# Crop spraying drone for hire

## Who needs it and why
A machinery hire firm lends sprayers to farms by the day. Its customers want to treat wet or steep fields where a tractor leaves ruts. They are careful with the crop and less so with the machine, and the firm has to repair it between hires.

## Goals
- Carry 20 kg (20 L) of liquid.
- Weigh 25 kg dry with its battery, 45 kg at take-off.
- Fly 15 minutes on one charge while spraying a full tank out, at 4.2 kW on average.
- Empty the tank in under 10 minutes, at 3 bar.
- Land under control with a full tank after losing one rotor.

## Handling
- Ready to fly: within a 3 m circle.
- Packed: within 1.35 x 1.35 m, 1.2 m high.
- One person packs or unpacks it in 5 minutes without tools, and moves it full across a yard alone.
- A broken rotor, or the structure that carries it, is changed in 30 minutes with hand tools.

## Duty and environment
- Full landings at 2 g. It stands full on a 15 degree slope.
- Pesticide, fertiliser, dust and hose washing; IP45.

## Must fit
- The firm's packs: 44.4 V, 25 Ah, 254 x 150 x 95 mm, 6.5 kg.
- Stock 160 mm sprayer lids with round thread, and flat fan tips with a 15 mm flange, which farm shops sell.

## Business
- 200 a year.
- Works cost under €6,000 without the pack.
- The maker is a small metal and plastics workshop. New tools must pay back within two years. Two assemblers build one aircraft a day.

The designer's answer:

## What 45 kg asks of the rotors

Hover takes 45 x 9.81 = 441 N. Control in gusts needs about twice that, so the rotors together must give 900 N. The other cases are a 2 g landing, 883 N, and a wheel dropping into a rut at the same load.

| Choice | Option | Result |
|---|---|---|
| Rotors | Four of 930 mm, for the same disc area | Loses control when one stops |
| | **Six of 762 mm** | Stop the opposite one too; four carry 110 N each of their 150 N |
| | Eight | Two more arm ends and rotors, about 3.5 kg |
| Arm fold | Sideways | Pin and latch must resist up to 150 N x 0.41 m = 62 N m in flight |
| | **Downward, hinge under the tube** | Thrust presses the joint shut |
| Arm tube | Carbon, same walls | Saves about 0.7 kg; dearer, and splits when knocked |
| | **Drawn aluminium** | Stock tube, sawn and drilled |
| Spray | Separate boom | One more thing for a hirer to break |
| | **Nozzles under four motors** | No extra structure |

The cost aim decides the tubes and the moulded blades. The rotors stand unevenly round the box; the closest discs, side and rear, clear each other by 26 mm. Neighbours turn opposite ways, so stopping an opposite pair leaves the torques nearly balanced.

## Motor and blade

Each propeller sits directly on an outer-rotor motor of 100 rpm/V. That is 0.095 N m/A, so 60 A give 5.7 N m. Hover needs about 3.1 N m at 3,000 rpm, and the motor is rated for 3.5. Two 6001 bearings carry the shaft: the lower takes the thrust, the upper floats on a wave spring.

The blades are glass-filled nylon, hinged so that they give way when they hit something. At 4,000 rpm a blade pulls an estimated 2.2 kN. Its bronze eye, 8 mm bore by 12 long, then sees 2,200 / 96 = 23 MPa. The nylon rim at the root's edge is 5.6 mm wide. With 3.6 the section beside the eye would be 212 mm², and a burst at full speed would bring the eye's edge to an estimated 40 MPa, which is all that damp nylon endures. With 260 mm² it is about 40 x 212 / 260 = 33 MPa.

## An arm that thrust holds shut

The hinge pin lies 30.5 mm below the tube's axis and the faces butt up to 34 mm above it. Peak thrust puts at least 62 N m / 0.0645 m = 0.96 kN on the pin. The hook on top carries only the arm's weight and landing shocks, and a thumb paddle frees it.

An unlatched arm weighs 1.7 kg about 0.37 m out, so it falls with about 6.2 N m. Disc springs press two linings with 2 kN: 2 x 2,000 N x 0.35 x 5.3 mm = 7.4 N m, which holds it. Wet, at a friction of 0.25, the brake gives 5.3 N m, so a level arm sinks.

The inner tube is 40 x 1.5. A rear arm puts 150 N x 0.652 m = 98 N m on it at the locating hole in its root, or 58 MPa, and up to three times that at the hole's edge. 6061-T6 yields at 240 MPa or more; fatigue at that hole has yet to be worked out.

## A thin box between arms and legs

A milled hub would be simple and heavy. Instead, two flat skins stand 60 mm apart. The root moment of 100 N m becomes 1.7 kN in each skin, or 22 MPa in the 1.2 mm lid across a 62 mm socket. Thrust squeezes the lid, which eight posts brace; its buckling load has to be worked out. The flat skins are 6061-T6; the folded walls are 5052, which takes a tight bend. A hatch reaches the flight controller, fuses and arm plugs without removing the stressed lid.

## Hanging 20 litres and swapping packs

The tank is rotation-moulded HDPE, since a blow mould wouldn't pay back on 200 a year. Its roof hangs from two 6 mm rails, which rest on four leg clamps. Blind bosses are spin-welded on, so no thread has to hold the liquid in. The pack lies above the tank on a tray: undo the strap and plugs, lift it over an 8 mm lip and slide it out sideways.

Four tips at 0.6 L/min and 3 bar need 2.4 L/min; the pump gives 5.

## Standing, landing and rolling

The skids run 756 mm apart. The full aircraft's centre of mass is about 0.66 m up, so it tips at about 25 degrees fore and aft. The parts add up to 48.7 kg full, or 956 N at 2 g. A leg then takes 240 N, 90 mm outside the upper cross tube: 34 MPa in 30 x 1 tube, about 100 at a pilot hole.

One wheel sits behind the skids, about 3 mm off the ground. Lifting the front puts the load on it. It touches down at 6 degrees of tilt, with its axle 0.158 m behind its cross tube. A 2 g rut then twists that tube with up to 956 N x 0.158 m = 151 N m, hence a 3 mm wall and M6 bolts there. It also bends the tube with up to 478 N x 0.29 m = 139 N m: 136 MPa, and three times that, past yield, at the fork bolts' holes. Those must move from top and bottom to mid-height.

## Pieces and how they are made

| Pieces | Material | Process and what it asks |
|---|---|---|
| Floor, lid | 6061-T6 | Laser; kept flat |
| Walls, battery tray | 5052-H32 | Laser and brake; bend radius of one thickness |
| Sockets, clamps, folds, motor mounts | 6061-T6 | Milled; most slits fit a saw |
| Latches, tank rails | 7075-T6 | Milled; laser-cut |
| Arms, legs, skids, cross tubes | 6061-T6 | Sawn stock tube, drilled |
| Cross and wheel tees | 6061-T6 | Milled, slit |
| Skid and brace tees, tank hangers | PA6-GF30 | Injection moulded, drafted |
| Blades | PA6-GF30 | Moulded over bronze eyes; two hands |
| Tank | HDPE | Rotation moulded; ports drilled |
| Wheel fork | 5052 cheeks, 6061 saddle | Laser, saw, weld |

Motor kits, speed controllers, flight controller, pump, nozzles, bearings and wheel are bought. Screws are stainless.

## Leads and hoses through a folding joint

Each arm carries two 4 mm² supply leads and a signal lead, wound in a loose spiral for slack at the fold. Four arms also carry an 8 mm hose. It crosses the box in a conduit that drains below the floor, so a leak can't reach the board. The 5 V and 12 V plugs have different widths; the 5 V plug can't enter the 12 V socket.

## Building and repairing it

Build one side of the landing gear, add the cross tubes, wheel and tank, then close it with the other side. Set the box on top, clamp in the finished arms, connect them, and shut the lid. Propellers go on last. To change a motor, open the cover under it, free its leads from their plug and undo four screws. To change an outer tube, free the arm's leads and hose too, take out the two locating screws and loosen the clamps at its ends. The box stays shut. An inner tube needs the lid off, 53 screws, so a way to its clamp from outside has to be worked out.

## Check against the brief

- **20 kg, 20 L:** met; the tank holds about 22 L, and 900 N is 1.9 times the real weight, and twice it only at 45 kg.
- **25 kg dry, 45 kg full: missed.** Box 5.3, gear 3.8, tank and plumbing 2.6, pack 6.6 and six arm ends with rotors 10.4 make 28.7 kg; 48.7 full. 3.7 kg must come out, mainly from the box and arm ends; carbon tubes would give only 0.7 of it, so a new weight budget comes first.
- **15 minutes at 4.2 kW: missed.** At that mass and 53% overall efficiency, hover takes 7.6 kW full and 3.4 kW empty. With the tank empty after 8.3 minutes, the mean of 4.55 kW needs 1.14 kWh of a 1.11 kWh pack. At 45 kg the same sum gives 3.8 kW and 0.96 kWh, so losing the weight may cure this too. That leaves only 0.15 kWh in the pack, on an estimated efficiency, so a measured flight must confirm it.
- **Empty in 10 minutes:** met, 20 / 2.4 = 8.3 minutes.
- **One rotor lost:** 119 N on each of four at the real mass, within 150 but above the motors' continuous rating. Control isn't shown: each pair left turns opposite ways, so tilting also yaws. Canted motors or another spin order must be worked out, then tested.
- **3 m circle:** met, 2.64 m.
- **Packed size:** met, about 1.2 x 1.1 x 1.02 m with the blades turned upright.
- **5 minutes, moving it alone, 30-minute repair:** to be tested.
- **2 g landing:** to be tested, above all the rear legs' pilot holes.
- **15 degree slope:** met for tipping, about 25 degrees. Sliding needs a friction of 0.27 under the skids' foam, to be tested wet.
- **IP45: missed** at the six motor mounts, which open into their motors, and at the pump driver's case; the controllers inside are potted. To keep out a 1 mm probe, the mount covers breathe through 0.8 mm slots and the motors' bells through mesh with 0.8 mm openings. A lip on each motor's base leaves 0.8 mm to the spinning can, where a flat base would leave 3.5, and a duckbill valve shuts the 6 mm drain of the pump driver's case. But the probe still gets in beside the hoses, which cross four covers in slots of 18 x 10 mm, and beside the leads that leave the pump driver's case. Both ways need grommets, whose shape has to be worked out, as the hoses pass aslant. A folded arm's outer tube also stands open at the top and lets probe and water down into its mount, at all six. Each needs a foam bung round its leads and hose at the mount's end, like the one in the box. Motors and controllers get little air through such fine openings, so the heat of both has to be tested. The box and the motors are to be tested.
- **Pesticide and fertiliser:** not shown. Oily sprays swell the EPDM seals and solvents craze the polycarbonate lenses; other materials, such as FKM seals, have to be chosen and soak-tested.
- **Packs, lids, tips:** met, with 255 mm between the lips, 160 over the neck's thread and 15.2 for the tip's flange, but the heating of the packs' plug is still to be measured.
- **€6,000:** not costed. Stock tube, flat sheet and moulded blades serve it.
- **200 a year, tool payback, one a day:** not costed; assembly time is to be tested.

Other weak spots: in a burst at full speed the blade root still reaches an estimated 33 MPa of the 40 that damp nylon endures, and the eye's edge may gain less from the wide rim than the whole section does. A broken root throws the blade, so an endurance run with damp blades has to come before any flight. Full hover draws 171 A through a 180 A plug. At 45 kg it is 6,800 W / 44.4 V = 153 A, and less as the tank empties, so the plug can stay if it keeps cool enough in a full flight. Nothing senses an open latch. Each arm needs a sealed switch that lets the rotors start only when the hook holds its catch pin, since a wet arm could sink with its rotor turning. The latch's own position tells nothing, as its spring also shuts it on a lowered arm. The switch's place beside hook and pin, and its lead to the flight controller, have to be worked out.

The model that follows doesn't have these changes yet:

- Latch switches: no flight without them.
- Lower weight, grommets for hoses and pump leads, bungs in the outer tubes, moved fork bolts, a way to the inner tubes' clamps from outside, control on four rotors, spray-proof seals and lenses: no release for hire without them.

design.py (build123d, millimetres) builds the pieces and their assembly, and ends with product, the parts list, where each made piece names the folder of its shop programs. Its other words: bodies: what moves as one, the first standing still; joins: how the copies of a body hold; joints: a tree, each at 0 in the pose drawn; stops: copies that meet at the end of a range; springs: their two ends; cables: drawn only; order: each copy with the way it comes from, and how far; show: about six seconds of the product at work; carries: the load of its use; yearly: how many are made in a year; spec: the ratings, loads, sizes and flows of such a product; drives: what moves each axis; tools: tool points with their payload; balances: it walks, flies, swims or balances. Part 1 of 4:

FILE: design.py
"""Six-rotor crop spraying drone with a 20 kg tank and arms that fold down."""
import functools
import math
from collections import namedtuple

from build123d import *


def corners(x, y):
    return [(x, y), (-x, y), (-x, -y), (x, -y)]


# ---------------------------------------------------------------- layout
Arm = namedtuple("Arm", "heading root fold rotor blades spin nozzle")  # degrees from +x; radii; blades as parked; +1 turns left
ARM_Z = 893
ARMS = [Arm(0, 245, 460, 850, 93, 1, True), Arm(52, 275, 530, 940, 70, -1, True), Arm(128, 275, 530, 940, 110, 1, True),
        Arm(180, 245, 460, 850, 87, -1, True), Arm(238, 275, 510, 920, -41, 1, False), Arm(302, 275, 510, 920, 41, -1, False)]
SIDE, REAR, FRONT = ARMS[0], ARMS[1], ARMS[4]
ARM_D, ARM_WALL, OUTER_WALL, ARM_START = 40, 1.5, 1.2, 178  # walls and inner end
TUBE_PLAY, LEAD_IN = 0.2, 0.5  # the seats take drawn tube at its upper limit, +0.15 and anodised; their slits draw the play shut
ARM_BORE = ARM_D + TUBE_PLAY
TAP_DRILL = {3: 2.5, 4: 3.3, 5: 4.2, 8: 6.8}
CLEAR = {3: 3.4, 4: 4.5, 5: 5.5, 6: 6.6, 8: 8.4}
PITCH = {3: 0.5, 4: 0.7, 5: 0.8, 6: 1, 8: 1.25}

# ---------------------------------------------------------------- centre box
BOX_H, FLOOR_T, LID_T = 60, 1.5, 1.2  # floor and lid are flat and carry the arms and legs, so they are of the heat-treated alloy
# The hatch gives access to the flight controller, the fuses and the arms' plugs; its eight screws go through the lid into posts that stand on the floor
HATCH, HATCH_R, HATCH_WAY, HATCH_WAY_R = (188, 148), 20, (150, 110), 14
# Thrust squeezes the lid from all six arms, by 7 N/mm. The posts tie it to the floor
LID_POSTS = corners(88, 38) + corners(30, 68)
DECK_Z = ARM_Z - BOX_H / 2
FLOOR_Z, LID_Z = DECK_Z - FLOOR_T, DECK_Z + BOX_H
WALL_T, WALL_FLANGE, WALL_GAP, WALL_SCREW_IN, WALL_SCREW_END = 1, 15, 2, 9.5, 45
WALL_SCREW_PITCH = 55  # at most, so that the thin lid doesn't bow over its gasket
GASKET_T, GASKET_GAP, GASKET_W, GASKET_NECK, SHIM_D = 1.5, 1, 16, 3, 6  # closed-cell foam, squeezed by a third; shim rings carry the screws
WALL_H = BOX_H - GASKET_GAP
SOCKET_W, SOCKET_T, SOCKET_COLLAR, SOCKET_PINCH, SOCKET_KEY = 62, 12, 26, 17, 13
SOCKET_FACE, SOCKET_SCREW_X, SOCKET_SCREW_Y, SOCKET_SLIT_END, SOCKET_RIB = 3.3, -7.5, 25, 8, 8
CLAMP_R, CLAMP_T, CLAMP_SCREW_Y, CLAMP_SLIT = 185, 8, 19, 3.2  # inner tube clamps
CLAMP_PINCH_Y, CLAMP_SEAT, CLAMP_LUG = 31, 6, 10
BUNG_D, BUNG_T, CONDUIT_D, CONDUIT_BEND = 39, 12, 11, 34  # a foam bung shuts each arm's tube; each hose crosses the box in a sealed conduit
SUPPLY_WIRE, SIGNAL_WIRE, HOSE_D = 4.5, 3, 8  # over the insulation; the supply and phase leads have 4 mm2 of copper
PLUS_WAY, MINUS_WAY, SIGNAL_WAY, HOSE_WAY = (9, 0), (-9, 0), (0, 10), (0, -8)  # through a bung, to the arm's left and up
BOARD_L, BOARD_W, BOARD_T, BOARD_LIFT, BOARD_SCREW = 160, 120, 2, 8 - FLOOR_T, (74, 54)
BOARD_Z = DECK_Z + BOARD_LIFT
# One XT60 for each arm: its place, and its turn, which puts the plus pin on the side of the arm's red lead
BOARD_PLUGS = [(62, 0, 0), (42, 44, 0), (-42, 44, 180), (-62, 24, 180), (-42, -44, 180), (42, -44, 0)]
BOARD_FEED = [(-62, 2), (-62, -22)]  # battery minus and plus
PLUG_HOLE, MINUS_PIN, PLUS_PIN, SOCKET_H = 4.5, (0, -3.6), (0, 3.6), 24  # XT60
FEED_HOLE, FEED_PINS = 1.5, [(2.54 * i, 2.54 * j) for i in (0, -1, 1, -2, 2) for j in (0, -1, 1, -2, 2)]
MAIN_SUPPLY, SPARE_SUPPLY, PUMP_SUPPLY, BOARD_CORNER = (26, 52), (8, 52), (-12, 52), 4  # the flight controller's two sockets and the pump's
MAIN_WAYS, SPARE_WAYS = 5, 4  # JST XA: the 5 V lead's plug is too wide for the 12 V socket
CONTROLLER, PAD_T = (48, 66, 20), 4
GROMMET_HOLE, GROMMET_BORE, EYELET_HOLE, EYELET_BORE = 28, 22, 10, 6
POWER_PORT, SIGNAL_PORT, DRIVER_PORT = (-104, 0), (-4, -84), (0, 160)
HOSE_PORTS, HOSE_PORT_D = [(20, 200), (42, 200), (-42, 200), (-20, 200)], 15  # one for each nozzle's arm
DRAINS, DRAIN_D = corners(180, 60), 6
# The barometers in the sealed box breathe through a hooded vent in the lid. Its 12 L follow the air outside within 0.15 s, and warming by 1 K a minute reads as 6 cm of height.
STATIC_AT, STATIC_D, STATIC_H = (100, -218), 12, 7
STATIC_THREAD, STATIC_L, STATIC_BORE = 8, 7, 5
CASE_L, CASE_W, CASE_H, CASE_WALL, CASE_Y, CASE_BAND, CASE_EAR = 174, 108, 68, FLOOR_T, 130, 17, (95, 40)  # the floor's drain valve fits its wall too
CASE_PAD, CASE_FLUTES = 35, range(-56, 57, 4)
CASE_DRAIN_D, CASE_DRAIN_Y = 6, 42  # lets wash water out of the case, behind the battery
DRIVER, DRIVER_Y, DRIVER_SCREW = (70, 36, 16), 120, 26  # pump controller
RADIO, RADIO_AT, RADIO_SCREW, RADIO_PORT = (74, 50, 26), (-65, -136), 28, (-14, -148)
MAST_AT, MAST_D, MAST_L, MAST_FOOT_D, MAST_FOOT_H, MAST_SEAT, ANTENNA_PORT = (0, -100), 8, 62, 30, 18, 8, (-9, -126)
PUCK_D, PUCK_H, PUCK_SEAM = 88, 38, 27

# ---------------------------------------------------------------- pinch collars and fold
COLLAR_D, RIB_W, RIB_DEPTH, RIB_BLEND = 46, 16, 33, 6.5
PINCH_Z, PINCH_SEAT, PINCH_CBORE, PINCH_HOLE, LUG_ROOT, LUG_BLEND = -27, 5, 7.5, 4.8, -23.5, 4.5
SLIT, SAW_D, SAW_Z = 1.5, 40, -38  # slits end in the run-out of their saw
# The screw that clocks an arm tube seats its head on a flat of the collar; its dog then stands in the tube's wall and stops short of the bore
KEY_SEAT, KEY_HEAD, KEY_THREAD, KEY_DOG, KEY_HOLE = 22.8, (5.5, 2.8), 2.5, (2.8, 1.5), 2.9
RING_D, RING_L, RIM_D, RIM_L, FOLD_WAY, TUBE_STOP = 49, 14, 52, 3, 35, 3
INNER_L, INNER_PINCH, INNER_KEY, INNER_SLIT_END = 72, (-61, -34), -48, -34
OUTER_L, OUTER_PINCH, OUTER_KEY, OUTER_SLIT_END = 50, (39,), 34, 30
KNUCKLE, KNUCKLE_FLAT, EARS_W, TONGUE_W, TONGUE_L, HINGE_D, FOLD_ANGLE = 8, -22.5, 26, 10, 24, 6, 90
HINGE_Z = KNUCKLE_FLAT - KNUCKLE - 0.05
# The hinge is a disc brake. A lining is bonded on each face of the tongue and runs on a steel plate that is keyed to its ear; disc springs press them together through a sleeve, with 2 kN.
# Its 7 N m hold the 6.3 N m of an unlatched arm at any angle. Wet, 5 N m still take all of the 7.3 J of its fall before the stop.
# Nut and washer are drawn tight on the screw's shoulder, which sets the springs' length; nothing that touches them turns with the arm
HINGE_BUSH_D, SLEEVE_D, DISCS, HINGE_WASHER = 8, 10, (12.5, 6.2, 8.7), (10, 5.3, 1)
BRAKE_D, BRAKE_BORE, LINING_T, BRAKE_T, BRAKE_TAIL, BRAKE_PIN, BRAKE_PIN_X = 15, 6.2, 1, 1, (13, 14), (3, 8), -10.5
HINGE_L, HINGE_THREAD = 35, 9.5  # ISO 7379 shoulder screw
EAR_Y, EAR_PLAY, EAR_GAP_END = TONGUE_W / 2 + LINING_T + BRAKE_T, 0.2, -19
SHOULDER_Y = HINGE_L - EARS_W / 2
SLEEVE_T = SHOULDER_Y - DISCS[2] - EAR_Y
CHEEKS_W, HORN_L, HORN_H, CATCH_L, CATCH_H = 20, 24, 50, 18, 41.5
LATCH_T, LATCH_SLOT, LATCH_FLOOR, LATCH_BELLY, LATCH_TAIL, LATCH_ANGLE = 10, 10.4, 24.7, 29.5, -22.5, 24
LATCH_X, CATCH_X, LATCH_Z, LATCH_PIN_D, PADDLE_X, PADDLE_W = -8, 10, 35, 5, 28, 20
SPRING_X, SPRING_D, SPRING_WIRE, SPRING_SEAT, SPRING_LOW, SPRING_HIGH = -17.5, 6.5, 1, 7, 22, 39.5
SPRING_COILS, SPRING_FREE, SPRING_CUP = 9, 22, 2  # 30 N as fitted: the paddle starts to lift at 5 N and is open at 10
DOWEL_PRESS, HINGE_PLAY, HOOK_PLAY = 0.02, 0.04, 0.05  # the hook is a wedge, 0.45 clear at its tip: where the milling adds up to 0.2, it locks 6 degrees short, 2 mm past the pin

# ---------------------------------------------------------------- motor mount
MOUNT_H, MOUNT_W, MOUNT_NOSE, MOUNT_NOSE_W, MOUNT_FLAT = 46, 102, 61, 42, (-29, 31)
MOUNT_WALL, MOUNT_DECK, MOUNT_BACK, MOUNT_WAY = 2, 2.5, -64, 36
NECK_END, NECK_STOP, NECK_CHAMFER, NECK_CHAMFER_END, NECK_KEY = -112, -68, 12, -67, -95
FLANGE_W, FLANGE_H, FLANGE_SLIT_END, FLANGE_SAW_Y = 60, 12, -78, 39
NECK_SCREWS = [(x, y) for x in (-104, -86) for y in (-26.3, 26.3)]
NECK_BOSS_W, NECK_BOSS_H, NECK_BOSS_R = 6.4, 18, 3  # an upright boss round each clamp screw
COVER_T, COVER_BACK, COVER_SCREWS = 1.5, -67, [(x, y) for x in (-27, 29) for y in (-46.5, 46.5)]
COVER_VENT, COVER_VENT_PITCH = 0.8, 2.4  # slots too narrow for a 1 mm probe, in threes
HOSE_SLOT_X, HOSE_SLOT, LEAD_X, LEAD_HOLE, LEAD_BORE, SHAFT_WAY = -55, (18, 10), -35, 13, 10, 22
ESC, ESC_X, ESC_SCREWS = (70, 36, 18), -5, (-25, 15)
PHASE_PLUG, SUPPLY_PLUG, LIGHT_PLUG, PLUG_NOSE, PHASE_PITCH = (21, 8, 14), (26, 8, 12), (7, 5, 7), 4, 7  # width, height and length of its keyed plugs
LENS_D, LENS_L, LENS_SEAT, LENS_SPIGOT, LENS_WALL, LENS_BAND, LENS_EYE = 30, 11, 24, 4, 2, 4.5, 19
LAMP_D, LAMP_T, LAMP_LEAD_Y = 23, 1.6, -6
NOZZLE_X, NOZZLE_INLET_Z, NOZZLE_L, VALVE_Z, VALVE_DIP = 46, -20, 90, -38, 36

# ---------------------------------------------------------------- motor and propeller (heights from the mount's top)
MOTOR_D, MOTOR_H, MOTOR_BOLT_CIRCLE = 100, 49, 42
BASE_D, BASE_T, BASE_PAD_D, BASE_PAD_H = 96, 2.5, 52, 7
BASE_LIP = (1, 7)  # width and top; it reaches into the can with 0.8 of clearance, which keeps out a 1 mm probe
BASE_WINDOWS, BASE_WINDOW_R, BASE_WINDOW_W, BASE_WINDOW_SPAN = 6, 35, 16, 26
POST_D, POST_H, POST_BORE, STATOR_STEP_D = 34, 37, 25, 37
STATOR_D, STATOR_Z, STATOR_H, SLOTS, POLES = 92.6, 12, 15, 36, 42
YOKE_D, YOKE_T, TOOTH, TOOTH_TIP, COIL, COIL_END, SPOKES = 70, 2.5, 2.6, (1.2, 6), (9.4, 5.6), 2.5, 6
CAN_BORE, CAN_LOW, CAN_HIGH, CAN_SEAMS, MAGNET = 97.6, 6, 37, (9, 34), (2, 5.6, 16)
BELL_D, BELL_TOP_D, BELL_SHOULDER, BELL_CROWN_R, BELL_SPIGOT = 99, 64, 40, 26, 3
BELL_VENTS, BELL_VENT_R, BELL_VENT_D = 24, 44, 4
BELL_MESH = (93.6, 82.2, 0.4)  # a ring of mesh, bonded under the vents on the outermost step
BELL_ROOMS = [(94, 40.5), (82, 43.5), (76, 45.5), (66, 46.5)]  # diameter and roof of each step inside
BELL_BOSS_D, BELL_BOSS_Z, BELL_LAND_D, BELL_BORE = 33, 39, 16.6, 11.98
SHAFT_D, SHAFT_HEAD_D, SHAFT_HEAD_H, SHAFT_THREAD, WASHER_T = 12.005, 15, 4, 13, 1.6  # ground to k5 for 6001 bearings
SHAFT_END, SHAFT_HOLLOW = 0.4, 44  # it ends short of the lower ring, so that its screw clamps rings, spacer and bell
MOTOR_BEARING, BEARING_PRESS = (12, 17.1, 28, 8), 0.02  # 6001: bore, inner ring, outside, width; the seat is that much smaller
BEARING_SLIP, BEARING_SPRING = 0.01, (27.5, 22, 1.5)  # the lower bearing takes the thrust; the upper one's outer ring floats on a wave spring
HUB_D, HUB_FOOT, HUB_T, HUB_END_R, HUB_CIRCLE, HUB_POST_D, HUB_PLATE_T = 36, 9, 4, 14, 25, 7, 4
PIVOT_X, BUSH_D, ROOT_T, BLADE_WASHER, BLADE_SWING = 30, 7.95, 12, (26, 8.2, 0.5), 115
# The root is shaped like a connecting rod: its rim loops round the eye and runs out along the neck in two ribs. Between them it is cored to a web, so that it moulds without voids
ROOT_R, ROOT_WEB, ROOT_RIM, ROOT_COLLAR_R, NECK_RIB = 18, 6.2, 5.6, 9.8, (8, 11)
# A bronze eye is moulded in through the whole root, keyed by its groove and knurl. It runs greased on a stainless bush, at 23 MPa at full speed
EYE_D, EYE_BORE, EYE_GROOVE, EYE_CHAMFER = 11.8, 8, (11, 2), 0.3
WAVE_D, WAVE_BORE, WAVE_GAP = 17, 8.4, 0.7
HUB_GAP = WAVE_GAP + ROOT_T + 2 * BLADE_WASHER[2]
HUB_TOP = HUB_FOOT + HUB_T + HUB_GAP
BLADE_Z = HUB_TOP - BLADE_WASHER[2] - ROOT_T / 2
# 762 x 277 blade: distance from the pivot, trailing and leading y, trailing and leading z, thickness, camber
# At full speed a blade pulls 2.2 kN and lifts 73 N. Its neck has no hole, and it rises outward, so that the pull takes the lift's bending off the root.
# In loaded hover pull and bending together give 18 MPa at the edge of the eye and 13 in the neck; in a burst at full speed 33 and 23. Damp PA6-GF30 endures 40 and breaks at 110.
# The blades of a propeller are weighed and paired to 0.1 g, and each rotor is balanced.
BLADE_ROWS = [(0, -11.5, 11.5, 0, 0, 6, 0), (14, -11.5, 11.5, 0, 0, 6, 0), (30, -15, 13, -2.4, 2, 6.3, 0.3), (50, -30, 19, -11, 7, 5.8, 1.6), (75, -45, 23, -17.5, 9, 4.5, 3.2),
              (110, -45, 23, -13.5, 8, 4.4, 3.6), (160, -40, 21, -8, 6.5, 4, 3.2), (215, -34, 18, -4, 5.5, 3.4, 2.7), (270, -27, 15, -1.5, 5, 2.8, 2.1),
              (315, -20, 11, 1, 5, 2.2, 1.4), (340, -15, 6, 2.5, 5, 1.8, 0.8), (351, -11, -1, 3.5, 4.7, 1.4, 0.2)]
AEROFOIL = [(0, 0), (0.06, 0.62), (0.17, 0.92), (0.33, 1), (0.52, 0.9), (0.72, 0.64), (0.88, 0.33), (1, 0)]  # share of chord, share of thickness
BLADE_EDGE, BLADE_NECK_EDGE, BLADE_NECK_END, BLADE_RISE = 1, 5.6, BLADE_ROWS[3], 2  # from the root to the neck's end the edges thin out and the blade rises

# ---------------------------------------------------------------- landing gear
LEG_D, TUBE_WALL, WHEEL_TUBE_WALL, LEG_LEAN, LEG_Y = 30, 1, 3, 17, 180
SKID_X, SKID_Z, SKID_ENDS, SLEEVE_L, PLUG_D, PLUG_T = 378, 33, {-1: -345, 1: 320}, 118, 36, 3
SKID_L = SKID_ENDS[1] - SKID_ENDS[-1]
CROSS_D, BRACE_D = 25, 20
LEG_BORE, SLEEVE_WALL = LEG_D + TUBE_PLAY, SKID_Z - LEG_D / 2 + 0.5
UPPER_Z, LOWER_Z, BRACE_Z, HANGER_Z = 329, 180, 136, 658
# tees: the branch's tube, outside and rise; the ring's ends and diameter; along the branch its tube's end, mouth and bolt; the seats of bolt and screw; the bolt's thread
Tee = namedtuple("Tee", "tube branch rise low high ring stop length bolt pad back thread")
CROSS_TEE = Tee(CROSS_D, 30.5, LEG_LEAN, -11, 21, 35, 20, 38, 30, 14.5, 17.2, 4)
WHEEL_TEE = Tee(CROSS_D, 32, LEG_LEAN, -11, 22, 36, 20, 40, 30, 15.5, 17.7, 6)
BRACE_TEE = Tee(BRACE_D, 26, 0, -17, 17, 37, 17, 38, 28, 13.6, 18, 4)
SKID_TEE = Tee(LEG_D, 36, 0, -19, 19, 38, 17, 40, 28, 18.6, 18.5, 4)
CROSS_SHOULDER, TEE_BOLT_PLAY, TUBE_BOLT_PLAY, TEE_SCREW_HOLE, PILOT_D = 22, 0.3, 0.2, 3.1, 2.2
TEE_PLAY, BRANCH_PLAY, CLIP_PLAY = 0, TUBE_PLAY, 0.1  # a tee's ring is sprung open at its slit to slide on; the bolt's first 0.2 tighten the ring, then the branch seats
HANGER_RING_D, HANGER_W, HANGER_BOLT_X, SHELF_T, SHELF_W, SHELF_END = 38, 14, 162, 4.5, 20, 31
HANGER_PIN = (18.6, 0, -2.5)  # seat of the screw that sets a hanger's height and turn on its leg
CLIP_RING_D, CLIP_W, CLIP_EARS, CLIP_REACH, CLIPS_AT = 32, 18, 10, 9, [(-215, -LEG_Y), (-196, -LEG_Y), (-212, LEG_Y)]
SHOE_D, SHOE_L, SHOE_HEAD, SHOE_HEAD_L, SHOE_STOP, SHOE_SCREW, SHOE_PINCH = 36, 46, (38, 56), 18, 9, (12, 21), (22, -37)
SHOE_WAY, SHOE_THREAD, SHOE_SAW_Y, SHOE_SLIT_END = 25, 9.5, 33, -28
# The axle trails the skids by 30: the wheel takes the load from 6 degrees of tilt, and at balance the skids are 19 clear
WHEEL_D, WHEEL_W, WHEEL_HUB_W, WHEEL_Y, WHEEL_Z, TREADS = 138, 65, 56, 350, 72, 26
WHEEL_BEARING = (8, 12.5, 22, 7)  # 608
FORK_W, FORK_T, FORK_BOLT_X, FORK_BOLT, FORK_END_R = 92, 5, 25, 6, 14
SADDLE, SADDLE_WALL, SADDLE_L, FORK_LAND = 30, 2.4, FORK_W - 2 * FORK_T, 2  # the cheeks stand a little over the saddle, for their welds
GUSSET, GUSSET_R, GUSSET_Y = 11, 9, 10  # the blends between saddle and cheeks
BEACON, BEACON_Z, TIES = (15, 28, 62), 396, (-15, 11)

# ---------------------------------------------------------------- tank and battery
TANK_TOP, TANK_BOTTOM, TANK_WALL, BOWL_R, BOWL_Y = 657, 401, 3, 315, 38
TANK_W, NOSE_W, NOSE_Y, WING_Y, BACK_Y = 512, 316, -220, -10, 100  # it holds 22 L to its roof, the rated 20 L and a tenth of air
TANK_TOP_R, TANK_CHINE_R, TANK_SEAM = 15, 16, (550, 640)
TANK_RIB_Y, TANK_RIB_R, TANK_RIB_DEPTH = 36, 24, 4  # it keeps the top flat
NECK_D, NECK_Y, NECK_H, NECK_R = 153, -118, 35, 6
# The round thread of a 160 mm sprayer lid, moulded with the tank. A neck that is 0.8 a side too large still has play, and one that is as much too small still overlaps by 1.5.
# The seal lifts the lid's bead against the neck's for a full turn
NECK_PITCH, NECK_THREAD, BEAD_H, BEAD_FOOT, BEAD_CREST, BEAD_PLAY, BEAD_STEP, MOUTH_D = 8, 20, 3.5, 3.7, 1.8, 1.2, 2.4, 128
NECK_TOP = TANK_TOP + NECK_H
SUMP_D, SUMP_Y, SUMP_Z, OUTLET_Z, OUTLET_D, OUTLET_HOLE = 105, 18, 373, 390, 14, 18
PORT_Z, PORT_Y, SPOUT_D, SPOUT_L, PORT_D = 486, NOSE_Y - 2, 38, 9, 22
BOSS_D, BOSS_Z, BOSS_L = 92, PORT_Z + 12, 130  # the boss round the port runs out into the bowl at its top
SEAL_D, SEAL_BORE, SEAL_T, SEAL_GAP, SEAL_RECESS = 148, 129, 3, 2, 1  # closed-cell foam, tight in its recess: 7 N m on the cap squeeze it by a third
CAP_WALL, CAP_H, CAP_GRIPS, VENT_D = 2.5, 26, 8, 8
# The tank is fastened by blind HDPE bosses, each with a brass insert. They are spin-welded to the wall over their whole flange, so that no thread or pinched joint has to hold the liquid in.
# The eight in the roof stand about midway between the tank's middle and its side walls. The full tank stresses the roof round them by 6 MPa at most, and by 12 in a landing of 2 g, where HDPE yields at 20
WELD_FLANGE, WELD_BARREL, WELD_HOLE = (26, 3), (11.8, 14), 12  # diameter and length from the boss's face
INSERT_D, INSERT_L, INSERT_COLLAR = 7, 11, (9, 1)  # a collar at each end
RAIL_Z, FOOT_Y = TANK_TOP + WELD_FLANGE[1], BACK_Y + WELD_FLANGE[1]  # rails and plumbing are clamped on the inserts' faces
RAIL_T, RAIL_X, RAIL_W, RAIL_TIP_X, RAIL_EARS, RAIL_EAR_R = 6, 143, 22, 88, [(129, -80), (114, -136)], 9
RAIL_HOLES = [*RAIL_EARS, (RAIL_X, 2), (RAIL_X, 70)]
TRAY_L, TRAY_W, TRAY_T, TRAY_Y, TRAY_POST_Y, TRAY_LIFT = 310, 170, 1.5, 55, 76, 18
LIP_W, LIP_H, LIP_RELIEF, LIP_PLAY = 100, 8, 3, 0.5  # a lip at each end of the pack, which is lifted over it
GRIP_L, GRIP_W, GRIP_T, GRIP_Y = 240, 7, 1, 68  # rubber strips under the pack
TRAY_Z = RAIL_Z + RAIL_T + TRAY_LIFT
PACK_Z = TRAY_Z + TRAY_T + GRIP_T
BATTERY, CELL_W, BATTERY_X, STRAP_W, STRAP_T, STRAP_X = (254, 150, 95), 148, -3, 16, 1.5, 4
PUMP_X, PUMP_Z, PUMP_Y, PUMP_FEET = -62, 545, FOOT_Y + 35, (34, 28)
METER_X, MANIFOLD_X, MANIFOLD_Z, PLUMB_Z, FOOT_T = 30, 95, 580, PUMP_Z - 28, 4
TRAY_POSTS = [(x, TRAY_Y + y) for x, y in corners(RAIL_X, TRAY_POST_Y)]
RAIL_THREADS = [(HANGER_BOLT_X, j * LEG_Y) for j in (-1, 1)] + [p for p in TRAY_POSTS if p[0] > 0]
TOP_INSERTS = [(i * x, y) for i in (1, -1) for x, y in RAIL_HOLES]
BACK_INSERTS = ([(PUMP_X + i * PUMP_FEET[0], PUMP_Z + 15 + j * PUMP_FEET[1]) for i in (1, -1) for j in (1, -1)]
                + [(METER_X, PLUMB_Z + j * 25) for j in (1, -1)] + [(MANIFOLD_X + i * 40, MANIFOLD_Z) for i in (1, -1)])

X, Y, Z = Vector(1, 0, 0), Vector(0, 1, 0), Vector(0, 0, 1)
UP = (Align.CENTER, Align.CENTER, Align.MIN)
CUT, KEEP = Mode.SUBTRACT, Mode.INTERSECT


# ---------------------------------------------------------------- sketches and features
def sin(degrees):
    return math.sin(math.radians(degrees))


def cos(degrees):
    return math.cos(math.radians(degrees))


def tan(degrees):
    return math.tan(math.radians(degrees))


def polar(radius, count, start=0):
    return [(radius * cos(start + k * 360 / count), radius * sin(start + k * 360 / count)) for k in range(count)]


def leg_x(z):
    return SKID_X - (z - SKID_Z) * tan(LEG_LEAN)


def place(at, z=Z, x=None):
    return Plane(at, x_dir=x, z_dir=z).location


def outline(points):
    """A face through corners (x, y) or (x, y, radius)."""
    edges, runs = [], []
    for before, corner, after in zip(points[-1:] + points[:-1], points, points[1:] + points[:1]):
        p, radius = Vector(*corner[:2]), corner[2] if len(corner) > 2 else 0
        a, b = (Vector(*before[:2]) - p).normalized(), (Vector(*after[:2]) - p).normalized()
        half = math.acos(max(-1, min(1, a.dot(b)))) / 2
        reach = radius / math.tan(half) if radius else 0
        runs.append((p + a * reach, p + (a + b).normalized() * (radius / math.sin(half) - radius) if radius else None, p + b * reach))
    for (start, middle, end), following in zip(runs, runs[1:] + runs[:1]):
        if middle:
            edges.append(Edge.make_three_point_arc(start, middle, end))
        if (following[0] - end).length > 1e-6:
            edges.append(Edge.make_line(end, following[0]))
    face = Face(Wire(edges))
    return face if face.normal_at().Z > 0 else -face


def both_sides(half):
    """Corners mirrored about the x axis."""
    return half + [(x, -y, *r) for x, y, *r in half[::-1]]


def oblong(x0, x1, y0, y1, radius=0):
    return outline([(x0, y0, radius), (x1, y0, radius), (x1, y1, radius), (x0, y1, radius)])


def along_x(sketch, x0, x1, mode=Mode.ADD):
    extrude(Plane.YZ.offset(x0) * sketch, x1 - x0, dir=X, mode=mode)


def along_y(sketch, y0, y1, mode=Mode.ADD):
    extrude(Plane.XZ.offset(-y0) * sketch, y1 - y0, dir=Y, mode=mode)


def along_z(sketch, z0, z1, mode=Mode.ADD):
    extrude(Plane.XY.offset(z0) * sketch, z1 - z0, dir=Z, mode=mode)


def turned(profile, at=(0, 0, 0), axis=Z, mode=Mode.ADD):
    """Revolves corners (radius, height) about an axis."""
    revolve(place(at, axis) * (Plane.XZ * outline(profile)), Axis(at, axis), mode=mode)


def boss(at, axis, d, length, mode=Mode.ADD):
    with Locations(place(at, axis)):
        Cylinder(d / 2, length, align=UP, mode=mode)


def hole(at, axis, d, depth):
    boss(at, axis, d, depth, CUT)


def seat(at, axis, d, depth):
    """A bore with a lead-in."""
    turned([(0, 0), (d / 2 + LEAD_IN, 0), (d / 2, LEAD_IN), (d / 2, depth), (0, depth)], at, axis, CUT)


def drill_depth(size, depth):
    return depth + 3 * PITCH[size]


def tapped(at, axis, size, depth):
    """A blind thread, and the drilled hole that runs on under it."""
    core, end = TAP_DRILL[size] / 2, drill_depth(size, depth)
    turned([(0, 0), (size / 2, 0), (size / 2, depth), (core, depth), (core, end), (0, end + core * tan(31))], at, axis, CUT)


def ribbed_circle(d, ribs):
    """A circle with ribs (width, reach up or down) blended into it."""
    with BuildSketch() as section:
        Circle(d / 2)
        for width, reach in ribs:
            with Locations((0, reach / 2)):
                Rectangle(width, abs(reach))
        fillet([v for v in section.vertices() if abs(math.hypot(v.X, v.Y) - d / 2) < 0.01 and abs(v.Y) > 1], RIB_BLEND)
    return section.sketch


def collar():
    """The section of a pinch collar, with its rib below and the key screw's flat above."""
    return ribbed_circle(COLLAR_D, [(RIB_W, -RIB_DEPTH)]) - oblong(-RIB_W, RIB_W, KEY_SEAT, COLLAR_D)


def saw_cut(start, end):
    """What a slitting saw sweeps between two places of its centre."""
    with BuildSketch() as sweep:
        SlotCenterPoint(((start[0] + end[0]) / 2, (start[1] + end[1]) / 2), end, SAW_D)
    return sweep.sketch


def lug_relief(x0, x1, screws):
    """The side view of what is taken off a pinch rib between its lugs."""
    low, points = -RIB_DEPTH + 0.3, []
    for x in screws:
        points += [(x - 9, LUG_ROOT, LUG_BLEND), (x - 4.5, low, 4), (x + 4.5, low, 4), (x + 9, LUG_ROOT, LUG_BLEND)]
    return outline([(x0, -45), (x0, LUG_ROOT, LUG_BLEND), *points, (x1, LUG_ROOT, LUG_BLEND), (x1, -45)])


def pinch_holes(at, way=Y):
    """For a screw across a slit; at lies in the slit, and way points to the head."""
    hole(Vector(at) + way * PINCH_SEAT, way, PINCH_CBORE, 25)
    hole(at, way, PINCH_HOLE, PINCH_SEAT)
    hole(at, -way, 4, 25)


def key_hole(x, d=4):
    """For the screw that clocks an arm tube."""
    hole((x, 0, ARM_D / 2 - 4), Z, d, 8)


def tube(d, wall, length, holes=(), keys=(), pilots=()):
    """Along x from 0; bolt holes (place, size) run along y, the pilot holes of tapping screws each along its own way."""
    with BuildPart() as part:
        boss((0, 0, 0), X, d, length)
        hole((0, 0, 0), X, d - 2 * wall, length)
        for x, size in holes:
            hole((x, -d, 0), Y, size, 2 * d)
        for x in keys:
            key_hole(x, KEY_HOLE)
        for x, way in pilots:
            hole(X * x - way * d, way, PILOT_D, 2 * d)
    return part.part


def ring(d, bore, length):
    with BuildPart() as part:
        turned([(bore / 2, 0), (d / 2, 0), (d / 2, length), (bore / 2, length)])
    return part.part


# ---------------------------------------------------------------- centre box
def on_arm(arm, r, across=0):
    return (r * cos(arm.heading) - across * sin(arm.heading), r * sin(arm.heading) + across * cos(arm.heading))


def box_corners(inset=0):
    return [on_arm(arm, arm.root - inset, side * SOCKET_W / 2) for arm in ARMS for side in (-1, 1)]


def wall_span(k):
    """The wall that follows arm k: where it stands (x along it, y inward), and its length."""
    a, b = Vector(*box_corners()[2 * k + 1]), Vector(*box_corners()[(2 * k + 2) % 12])
    return place((a + b) / 2, Z, b - a), (b - a).length - 2 * WALL_GAP


def wall_screws(length):
    span = length - 2 * WALL_SCREW_END
    gaps = math.ceil(span / WALL_SCREW_PITCH)
    return [(span * (n / gaps - 0.5), WALL_SCREW_IN) for n in range(gaps + 1)]


WALL_SCREWS = [tuple((wall_span(k)[0] * Pos(*p)).position)[:2] for k in range(6) for p in wall_screws(wall_span(k)[1])]
SCREW_WALLS = [k for k in range(6) for _ in wall_screws(wall_span(k)[1])]  # the wall of each
SOCKET_SCREWS = [on_arm(arm, arm.root + SOCKET_SCREW_X, side * SOCKET_SCREW_Y) for arm in ARMS for side in (-1, 1)]
CLAMP_SCREWS = [on_arm(arm, CLAMP_R, side * CLAMP_SCREW_Y) for arm in ARMS for side in (-1, 1)]
LEGS = [(1, -1), (1, 1), (-1, -1), (-1, 1)]
SHOE_SCREWS = [(i * leg_x(FLOOR_Z) + x, j * LEG_Y + y) for i, j in LEGS for x, y in corners(*SHOE_SCREW)]
CASE_SCREWS = [(x, CASE_Y + y) for x, y in corners(*CASE_EAR)]
DRIVER_SCREWS = [(side * DRIVER_SCREW, DRIVER_Y) for side in (-1, 1)]
RADIO_SCREWS = [(RADIO_AT[0] + side * RADIO_SCREW, RADIO_AT[1]) for side in (-1, 1)]
CLINCH_HOLE = 4.2


def plate(face, thickness, holes):
    with BuildPart() as part:
        with BuildSketch():
            add(face)
            for d, spots in holes:
                with Locations(*spots):
                    Circle(d / 2, mode=CUT)
        extrude(amount=thickness)
    return part.part


def centred(size, radius):
    return oblong(-size[0] / 2, size[0] / 2, -size[1] / 2, size[1] / 2, radius)


def make_floor():
    return plate(outline([(*p, 2) for p in box_corners()]), FLOOR_T,
                 [(CLEAR[4], SOCKET_SCREWS + CLAMP_SCREWS + SHOE_SCREWS), (CLEAR[3], WALL_SCREWS + DRIVER_SCREWS + LID_POSTS), (CLINCH_HOLE, corners(*BOARD_SCREW) + CASE_SCREWS),
                  (GROMMET_HOLE, [POWER_PORT, SIGNAL_PORT, DRIVER_PORT]), (HOSE_PORT_D, HOSE_PORTS), (DRAIN_D, DRAINS)])


def make_lid():
    return plate(outline([(*p, 2) for p in box_corners()]) - centred(HATCH_WAY, HATCH_WAY_R), LID_T,
                 [(CLEAR[4], SOCKET_SCREWS + CLAMP_SCREWS), (CLEAR[3], WALL_SCREWS + RADIO_SCREWS + LID_POSTS), (CLEAR[5], [MAST_AT]), (CLEAR[STATIC_THREAD], [STATIC_AT]), (EYELET_HOLE, [RADIO_PORT, ANTENNA_PORT])])


def make_hatch():
    return plate(centred(HATCH, HATCH_R), LID_T, [(CLEAR[3], LID_POSTS)])


def make_hatch_gasket():
    return plate(centred(HATCH, HATCH_R) - centred([size + 8 for size in HATCH_WAY], HATCH_WAY_R), GASKET_T, [(SHIM_D + 0.4, LID_POSTS)])


def make_lid_gasket():
    inside = []
    for k, arm in enumerate(ARMS):
        where, length = wall_span(k)
        inside += [(*on_arm(arm, arm.root - GASKET_NECK, side * (SOCKET_W / 2 + 1)), 0.6) for side in (-1, 1)]
        inside += [(*tuple((where * Pos(side * (length / 2 - 16), GASKET_W)).position)[:2], 2) for side in (-1, 1)]
    return plate(outline([(*p, 2) for p in box_corners()]) - outline(inside), GASKET_T, [(SHIM_D + 0.4, WALL_SCREWS)])


def wall_plan(length):
    return outline([(-length / 2, 0), (length / 2, 0), (length / 2, 2 * WALL_T), (length / 2 - 12, WALL_FLANGE), (12 - length / 2, WALL_FLANGE), (-length / 2, 2 * WALL_T)])


def wall(k):
    """A channel with a clinch nut for each screw of floor and lid."""
    length, t = wall_span(k)[1], WALL_T
    with BuildPart() as part:
        along_x(outline([(WALL_FLANGE, 0), (WALL_FLANGE, t), (t, t, t), (t, WALL_H - t, t), (WALL_FLANGE, WALL_H - t), (WALL_FLANGE, WALL_H), (0, WALL_H, 2 * t), (0, 0, 2 * t)]), -length / 2, length / 2)
        along_z(wall_plan(length), 0, WALL_H, KEEP)
        for x, y in wall_screws(length):
            hole((x, y, 0), Z, CLINCH_HOLE, WALL_H)
    return part.part


def make_aft_wall():
    return wall(0)


def make_rear_wall():
    return wall(1)


def make_fore_wall():
    return wall(3)


def make_front_wall():
    return wall(4)


def make_root_socket():
    """x outward from the box's corner face."""
    with BuildPart() as part:
        along_x(collar(), 0, SOCKET_COLLAR)
        along_y(lug_relief(0, SOCKET_COLLAR + 12, [SOCKET_PINCH]), -30, 30, CUT)
        along_x(oblong(-SOCKET_W / 2, SOCKET_W / 2, -BOX_H / 2, BOX_H / 2), -SOCKET_T, 0)
        along_x(oblong(-SOCKET_W, SOCKET_W, BOX_H / 2 - GASKET_GAP, BOX_H), -SOCKET_FACE, 0, CUT)  # rebate for the lid's gasket
        along_x(oblong(-19, 19, COLLAR_D / 2, BOX_H, LUG_BLEND), -SOCKET_T, -SOCKET_FACE, CUT)
        for side in (-1, 1):  # waisted behind its face, but for a rib that shuts the slit off from the box
            along_x(oblong(side * COLLAR_D / 2, side * SOCKET_W, -14, 14, LUG_BLEND), -SOCKET_T, -SOCKET_FACE, CUT)
            along_x(oblong(side * SOCKET_RIB / 2, side * 19, -COLLAR_D / 2, -BOX_H, LUG_BLEND), -SOCKET_T, -SOCKET_FACE, CUT)
        seat((SOCKET_COLLAR, 0, 0), -X, ARM_BORE, SOCKET_COLLAR + SOCKET_T)
        along_y(saw_cut((SOCKET_COLLAR + SAW_D, SAW_Z), (SOCKET_SLIT_END, SAW_Z)), -SLIT / 2, SLIT / 2, CUT)
        pinch_holes((SOCKET_PINCH, 0, PINCH_Z))
        key_hole(SOCKET_KEY)
        for y in (-SOCKET_SCREW_Y, SOCKET_SCREW_Y):
            for side in (-1, 1):
                tapped((SOCKET_SCREW_X, y, side * BOX_H / 2), -Z * side, 4, 10)
    return part.part


def make_tube_clamp():
    """A slit ring that is screwed to floor and lid and pinched by a screw of its own"""
    r, top, post, lug = COLLAR_D / 2, BOX_H / 2, CLAMP_SCREW_Y - 4, CLAMP_PINCH_Y + 5
    upper = [(r, top, 1), (post, top, 1), (post, r, LUG_BLEND), (-post, r, LUG_BLEND), (-post, top, 1), (-r, top, 1)]
    lower = [(y, -z, radius) for y, z, radius in upper[::-1]]
    with BuildPart() as part:
        along_x(outline(upper + lower + [(r, -CLAMP_LUG, LUG_BLEND), (lug, -CLAMP_LUG, 1), (lug, CLAMP_SEAT, 1), (r, CLAMP_SEAT, LUG_BLEND)]), -CLAMP_T / 2, CLAMP_T / 2)
        seat((CLAMP_T / 2, 0, 0), -X, ARM_BORE, CLAMP_T)
        along_x(oblong(0, 2 * lug, -CLAMP_SLIT / 2, CLAMP_SLIT / 2), -CLAMP_T, CLAMP_T, CUT)
        hole((0, CLAMP_PINCH_Y, 0), Z, CLEAR[4], CLAMP_SEAT)
        hole((0, CLAMP_PINCH_Y, 0), -Z, 4, CLAMP_LUG)
        for y, z in corners(CLAMP_SCREW_Y, top):
            tapped((0, y, z), Z if z < 0 else -Z, 4, 10)
    return part.part


def bung(*more):
    """Cut larger than the tube's bore, which squeezes it round the leads"""
    return plate(Face(Wire.make_circle(BUNG_D / 2)), BUNG_T, [(SUPPLY_WIRE, [PLUS_WAY, MINUS_WAY]), (SIGNAL_WIRE, [SIGNAL_WAY]), *more])


def make_lead_bung():
    return bung()


def make_hose_bung():
    return bung((CONDUIT_D, [HOSE_WAY]))


def plug_pin(k, pin):
    """Where a pin of the XT60 of arm k stands on the board."""
    x, y, turn = BOARD_PLUGS[k]
    return (x, y + pin[1] * cos(turn))


def make_power_board():
    plugs = [plug_pin(k, pin) for k in range(len(ARMS)) for pin in (MINUS_PIN, PLUS_PIN)]
    feeds = [(x + u, y + v) for x, y in BOARD_FEED for u, v in FEED_PINS]
    return plate(centred((BOARD_L, BOARD_W), BOARD_CORNER), BOARD_T, [(3.2, corners(*BOARD_SCREW)), (PLUG_HOLE, plugs), (FEED_HOLE, feeds)])


def make_damping_pad():
    return plate(oblong(-20, 20, -29, 29, 4), PAD_T, [])


def case_section(inset, z):
    inset += -z * tan(1.5)
    return Plane.XY.offset(z) * oblong(inset - CASE_L / 2, CASE_L / 2 - inset, inset - CASE_W / 2, CASE_W / 2 - inset, 10 - inset)


def make_driver_case():
    """The pale tub under the floor, its rim at z = 0."""
    step = 1.5
    with BuildPart() as part:
        loft([case_section(0, 0), case_section(0, -CASE_H)])
        fillet(part.edges().group_by(Axis.Z)[0], 5)
        loft([case_section(-step, 0), case_section(-step, -CASE_BAND)])
        loft([Plane.XY.offset(z) * oblong(-x, x, -CASE_W / 2 - out, 0, 2) for z, x, out in ((0, 66, 2.2), (-CASE_PAD, 64, 1.1))])  # front pad
        for x in CASE_FLUTES:
            loft([Plane.XY.offset(z) * oblong(x - w, x + w, -CASE_W / 2 - 3, -CASE_W / 2 - out) for z, w, out in ((-CASE_BAND, 0.8, 1), (-CASE_PAD, 1.2, 0.2))], mode=CUT)
        for x, y in corners(*CASE_EAR):
            along_z(oblong(x - 11 if x > 0 else x - 6, x + 6 if x > 0 else x + 11, y - 7, y + 7, 3), -2.5, 0)
        add(case_room(), mode=CUT)
        for x, y in corners(*CASE_EAR):
            hole((x, y, 0), -Z, CLEAR[3], 3)
        hole((0, CASE_DRAIN_Y, -CASE_H), Z, CASE_DRAIN_D, 2 * CASE_WALL)
    return part.part


def case_room():
    with BuildPart() as room:
        loft([case_section(CASE_WALL, 0), case_section(CASE_WALL, CASE_WALL - CASE_H)])
        fillet(room.edges().group_by(Axis.Z)[0], 3)
        along_y(outline([(-7, 0), (-6, -11, 4), (6, -11, 4), (7, 0)]), CASE_W / 2 - 6, CASE_W / 2 + 6)  # way for the pump's leads
    return room.part


def mast_foot_profile():
    return [(MAST_FOOT_D / 2, 0), (MAST_FOOT_D / 2, 4), (7, 12), (7, MAST_FOOT_H - 0.5), (6.5, MAST_FOOT_H)]


def make_mast_foot():
    with BuildPart() as part:
        turned([(0, 0), *mast_foot_profile(), (0, MAST_FOOT_H)])
        hole((0, 0, MAST_FOOT_H), -Z, MAST_D + 0.1, MAST_SEAT)
        hole((0, 0, 0), Z, 5, MAST_FOOT_H)
    return part.part


def make_mast():
    return tube(MAST_D, TUBE_WALL, MAST_L)


# ---------------------------------------------------------------- arms
def inner_tube_sizes(arm):
    return ARM_WALL, arm.fold - TUBE_STOP - ARM_START, (arm.root + SOCKET_KEY - ARM_START, arm.fold + INNER_KEY - ARM_START)


def outer_tube_sizes(arm):
    start = arm.fold + TUBE_STOP
    return OUTER_WALL, arm.rotor + NECK_STOP - start, (OUTER_KEY - TUBE_STOP, arm.rotor + NECK_KEY - start)


def arm_tube(sizes):
    wall_t, length, keys = sizes
    return tube(ARM_D, wall_t, length, keys=keys)


def make_side_inner_tube():
    return arm_tube(inner_tube_sizes(SIDE))


def make_rear_inner_tube():
    return arm_tube(inner_tube_sizes(REAR))


def make_front_inner_tube():
    return arm_tube(inner_tube_sizes(FRONT))


def make_short_outer_tube():
    return arm_tube(outer_tube_sizes(SIDE))


def make_long_outer_tube():
    return arm_tube(outer_tube_sizes(FRONT))


def knuckle_profile(way):
    """Round above, so that it turns; square below, where it stops the folded arm."""
    return outline([(0, HINGE_Z - KNUCKLE), (way * KNUCKLE, HINGE_Z - KNUCKLE), (way * KNUCKLE, HINGE_Z + KNUCKLE, KNUCKLE), (0, HINGE_Z + KNUCKLE)])

def make_inner_fold():
    """x outward from the butting face."""
    with BuildPart() as part:
        along_x(collar(), -INNER_L, -RING_L)
        along_y(lug_relief(-INNER_L - 12, -RING_L, INNER_PINCH), -30, 30, CUT)
        along_x(ribbed_circle(COLLAR_D, [(CHEEKS_W, HORN_H)]), -HORN_L, -RING_L)
        for d, end in ((RING_D, 0), (RIM_D, RIM_L - RING_L)):
            along_x(ribbed_circle(d, [(CHEEKS_W, HORN_H), (EARS_W, HINGE_Z - KNUCKLE)]), -RING_L, end)
        along_y(oblong(-30, 5, 30, 60) - outline([(-HORN_L, 20), (0, 20), (0, 36, 12), (-3, HORN_H - 0.3, 7), (-18, HORN_H - 0.3, 7), (-HORN_L, 33, 6)]), -30, 30, CUT)
        along_y(knuckle_profile(1), -EARS_W / 2, EARS_W / 2)
        along_z(oblong(EAR_GAP_END, 20, -EAR_Y, EAR_Y + EAR_PLAY, LUG_BLEND), -40, KNUCKLE_FLAT, CUT)
        along_x(oblong(-LATCH_SLOT / 2, LATCH_SLOT / 2, LATCH_FLOOR, 60), -40, 10, CUT)
        seat((-INNER_L, 0, 0), X, ARM_BORE, INNER_L - TUBE_STOP)
        seat((0, 0, 0), -X, FOLD_WAY, TUBE_STOP)
        along_y(saw_cut((-INNER_L - SAW_D, SAW_Z), (INNER_SLIT_END, SAW_Z)), -SLIT / 2, SLIT / 2, CUT)
        for x in INNER_PINCH:
            pinch_holes((x, 0, PINCH_Z))
        hole((0, 0, HINGE_Z), -Y, HINGE_D, EARS_W / 2)
        hole((0, 0, HINGE_Z), Y, SLEEVE_D, EARS_W / 2)
        hole((BRAKE_PIN_X, -EARS_W / 2, HINGE_Z), Y, BRAKE_PIN[0] - DOWEL_PRESS, EARS_W)
        hole((LATCH_X, -20, LATCH_Z), Y, LATCH_PIN_D - DOWEL_PRESS, 40)
        hole((SPRING_X, 0, SPRING_LOW), Z, SPRING_SEAT, 5)
        key_hole(INNER_KEY)
    return part.part


def make_outer_fold():
    with BuildPart() as part:
        along_x(collar(), RING_L, OUTER_L)
        along_y(lug_relief(RING_L, OUTER_L + 12, OUTER_PINCH), -30, 30, CUT)
        along_x(ribbed_circle(COLLAR_D, [(CHEEKS_W, CATCH_H)]), RING_L, CATCH_L)
        for d, start in ((RING_D, 0), (RIM_D, RING_L - RIM_L)):
            along_x(ribbed_circle(d, [(CHEEKS_W, CATCH_H), (TONGUE_W, HINGE_Z - KNUCKLE)]), start, RING_L)
        along_y(oblong(-5, 30, 30, 60) - outline([(0, 20), (CATCH_L, 20), (CATCH_L, 33, 6), (15, CATCH_H - 0.3, 5), (0, CATCH_H - 0.3, 5)]), -30, 30, CUT)
        for side in (-1, 1):  # flats for the ears
            along_z(oblong(-20, TONGUE_L, side * TONGUE_W / 2, side * 30, LUG_BLEND), -40, KNUCKLE_FLAT, CUT)
        along_y(knuckle_profile(-1), -TONGUE_W / 2, TONGUE_W / 2)
        along_x(oblong(-LATCH_SLOT / 2, LATCH_SLOT / 2, LATCH_FLOOR, 60), -10, 40, CUT)
        seat((OUTER_L, 0, 0), -X, ARM_BORE, OUTER_L - TUBE_STOP)
        seat((0, 0, 0), X, FOLD_WAY, TUBE_STOP)
        along_y(saw_cut((OUTER_L + SAW_D, SAW_Z), (OUTER_SLIT_END, SAW_Z)), -SLIT / 2, SLIT / 2, CUT)
        for x in OUTER_PINCH:
            pinch_holes((x, 0, PINCH_Z))
        hole((0, -20, HINGE_Z), Y, HINGE_BUSH_D, 40)
        hole((CATCH_X, -20, LATCH_Z), Y, LATCH_PIN_D - DOWEL_PRESS, 40)
        key_hole(OUTER_KEY)
    return part.part


def make_hinge_sleeve():  # it slides in its ear
    return ring(SLEEVE_D - HINGE_PLAY, HINGE_D, SLEEVE_T)


def make_brake_plate():
    """Its forked tail slides over a pin in the ear"""
    length, width = BRAKE_TAIL
    with BuildPart() as part:
        with BuildSketch():
            Circle(BRAKE_D / 2)
            add(oblong(-length, 0, -width / 2, width / 2, 1))
            fillet([v for v in vertices() if abs(math.hypot(v.X, v.Y) - BRAKE_D / 2) < 0.01 and abs(v.Y) > 1], 2)
            Circle(BRAKE_BORE / 2, mode=CUT)
            SlotCenterPoint((-length, 0), (BRAKE_PIN_X + 0.3, 0), BRAKE_PIN[0] + 0.2, mode=CUT)
        extrude(amount=BRAKE_T)
    return part.part


def make_latch():
    """A hook whose ramp rides over the catch pin as the arm comes up; lifting the paddle frees it."""
    hook, roof, foot = CATCH_X + LATCH_PIN_D / 2 + HOOK_PLAY, LATCH_Z + 2.7, LATCH_FLOOR + 0.04
    side = outline([(-21, LATCH_BELLY), (-5, LATCH_BELLY, 2.6), (-3, foot, 0.5), (-0.3, foot, 0.5), (5.5, 32, 2), (5.5, roof, 2.6), (hook, roof, 2.6), (hook, 31, 0.5),
                    (16, 31, 2), (51, 43, 1.2), (50, 46.5, 1.2), (24, 39.5, 8), (14, 42.5, 6), (LATCH_TAIL, 42, 3), (LATCH_TAIL, 34, 3)])
    with BuildPart() as part:
        along_y(side, -LATCH_T / 2, LATCH_T / 2)
        along_y(side & oblong(PADDLE_X, 60, 20, 60), -PADDLE_W / 2, PADDLE_W / 2)
        hole((LATCH_X, -10, LATCH_Z), Y, LATCH_PIN_D + 0.1, 20)
        hole((SPRING_X, 0, SPRING_HIGH), -Z, SPRING_SEAT, SPRING_HIGH - LATCH_BELLY)
        along_z(oblong(2 * LATCH_TAIL, SPRING_X, -SPRING_SEAT / 2, SPRING_SEAT / 2), LATCH_BELLY, SPRING_HIGH - SPRING_CUP, CUT)  # the skirts beside the spring stop the open latch
    return part.part


def make_latch_spring():
    return ring(SPRING_D, SPRING_D - 2 * SPRING_WIRE, SPRING_HIGH - SPRING_LOW)


MOTOR_BOLTS = polar(MOTOR_BOLT_CIRCLE / 2, 4, 45)
AIR_HOLES = [p for p in polar(BASE_WINDOW_R, BASE_WINDOWS) if math.dist(p, (LEAD_X, 0)) > 1]  # the motor draws its air through the cover, past the controller


def mount_plan(neck_w, end):
    """The octagon, which runs out into a neck of that width."""
    w, blend = MOUNT_W / 2, MOUNT_FLAT[0] - (MOUNT_W - neck_w) / 2
    return outline(both_sides([(MOUNT_NOSE, MOUNT_NOSE_W / 2, 3), (MOUNT_FLAT[1], w, 3), (MOUNT_FLAT[0], w, 3), (blend, neck_w / 2, RIB_BLEND), (end, neck_w / 2)]))


def mount_room():  # with a land for each screw of the cover
    nose, w, r = MOUNT_NOSE - MOUNT_WALL, MOUNT_W / 2 - MOUNT_WALL, RIB_BLEND
    return outline(both_sides([(nose, 20, r), (36, 43, r), (25, 43, 3), (19, w, r), (-17, w, r), (-23, 43, 3), (-34, 43, r), (-56, 20.5, 3), (MOUNT_BACK, 20.5, r)]))


def neck_boss(x, y):
    """Its plan, which blends into the neck's side."""
    side, w, r = math.copysign(1, y), NECK_BOSS_W / 2, NECK_BOSS_R
    foot, wall, end = side * (MOUNT_H / 2 - 1), side * MOUNT_H / 2, y + side * w
    half = [(w + r + 0.5, foot), (w + r + 0.5, wall), (w, wall, r), (w, end, r)]
    return outline([(x + u, *rest) for u, *rest in half] + [(x - u, *rest) for u, *rest in half[::-1]])


def make_motor_mount():
    """The origin is where the rotor's axis crosses the tube's."""
    h, c = MOUNT_H / 2, NECK_CHAMFER
    with BuildPart() as part:
        along_z(mount_plan(MOUNT_H, NECK_END), -h, h)
        for y, z in corners(1, 1):
            along_x(outline([(y * (h - c), z * h), (y * h, z * h), (y * h, z * (h - c))]), NECK_END, NECK_CHAMFER_END, CUT)
        along_z(mount_plan(FLANGE_W, NECK_END), -FLANGE_H / 2, FLANGE_H / 2)
        for x, y in NECK_SCREWS:
            along_z(neck_boss(x, y), -NECK_BOSS_H / 2, NECK_BOSS_H / 2)
        along_z(mount_room(), -h, h - MOUNT_DECK, CUT)
        seat((NECK_END, 0, 0), X, ARM_BORE, NECK_STOP - NECK_END)
        hole((NECK_STOP, 0, 0), X, MOUNT_WAY, MOUNT_BACK - NECK_STOP + 2)
        hole((MOUNT_NOSE, 0, 0), -X, LENS_SEAT, 5)
        for side in (-1, 1):
            along_z(saw_cut((NECK_END - SAW_D, side * FLANGE_SAW_Y), (FLANGE_SLIT_END, side * FLANGE_SAW_Y)), -SLIT / 2, SLIT / 2, CUT)
        for x, y in NECK_SCREWS:
            hole((x, y, 0), Z, CLEAR[3], NECK_BOSS_H / 2)
            hole((x, y, 0), -Z, 3, NECK_BOSS_H / 2)
        for x, y in COVER_SCREWS:
            tapped((x, y, -h), Z, 3, 8)
        with BuildSketch(Plane.XY.offset(h)):
            Circle(SHAFT_WAY / 2)
            with Locations(*MOTOR_BOLTS):
                Circle(CLEAR[4] / 2)
            with Locations((LEAD_X, 0)):
                Circle(LEAD_HOLE / 2)
            with Locations(*AIR_HOLES):
                Circle(BASE_WINDOW_W / 2)
        extrude(amount=-MOUNT_DECK, mode=CUT)
        key_hole(NECK_KEY)
    return part.part


def mount_cover(nozzle):
    """Only a cover that carries a nozzle has the ways for its hose and screw."""
    with BuildPart() as part:
        with BuildSketch():
            add(mount_plan(MOUNT_H, COVER_BACK))
            with Locations(*COVER_SCREWS, *[(x, 0) for x in ESC_SCREWS]):
                Circle(CLEAR[3] / 2, mode=CUT)
            if nozzle:
                with Locations((HOSE_SLOT_X, 0)):
                    SlotOverall(*HOSE_SLOT, mode=CUT)
                with Locations((NOZZLE_X, 0)):
                    Circle(CLEAR[6] / 2, mode=CUT)
            for r, angles, span in ((37, (54, 90, 126, 234, 270, 306), 24), (28, (68, 112, 248, 292), 28)):  # vents
                for a in angles:
                    for step in (-COVER_VENT_PITCH, 0, COVER_VENT_PITCH):
                        SlotArc(Edge.make_circle(r + step, start_angle=a - span / 2, end_angle=a + span / 2), COVER_VENT, mode=CUT)
        extrude(amount=COVER_T)
    return part.part


def make_mount_cover():
    return mount_cover(True)


def make_front_cover():
    return mount_cover(False)


def lens_room():
    r = LENS_SEAT / 2 - 1.5
    return [(0, -LENS_SPIGOT), (r, -LENS_SPIGOT), (r - 0.2, LENS_L - LENS_WALL, 1), (0, LENS_L - LENS_WALL)]


def make_lamp_lens():
    """Its shoulder is z = 0; the spigot is bonded in the mount's nose."""
    r, s = LENS_D / 2, LENS_SEAT / 2 - 0.05
    with BuildPart() as part:
        turned([(0, -LENS_SPIGOT), (s - 0.05, -LENS_SPIGOT), (s, 0), (r, 0), (r - 0.1, LENS_BAND), (r - 0.8, LENS_BAND), (r - 1, LENS_L, 1.5),
                (LENS_EYE / 2 + 0.5, LENS_L), (LENS_EYE / 2, LENS_L - 0.5), (0, LENS_L - 0.5)])
        turned(lens_room(), mode=CUT)
    return part.part


def make_lamp_board():
    with BuildPart() as part:
        Cylinder(LAMP_D / 2, LAMP_T, align=UP)
    return part.part


# ---------------------------------------------------------------- motor and propeller
def base_profile():
    lip, top = BASE_D / 2 - BASE_LIP[0], BASE_LIP[1]
    return [(BASE_D / 2, 0), (BASE_D / 2, top), (lip, top), (lip, BASE_T), (BASE_PAD_D / 2, BASE_T), (BASE_PAD_D / 2, BASE_PAD_H), (STATOR_STEP_D / 2, BASE_PAD_H), (STATOR_STEP_D / 2, STATOR_Z),
            (POST_D / 2, STATOR_Z), (POST_D / 2, POST_H - LEAD_IN), (POST_D / 2 - LEAD_IN, POST_H)]
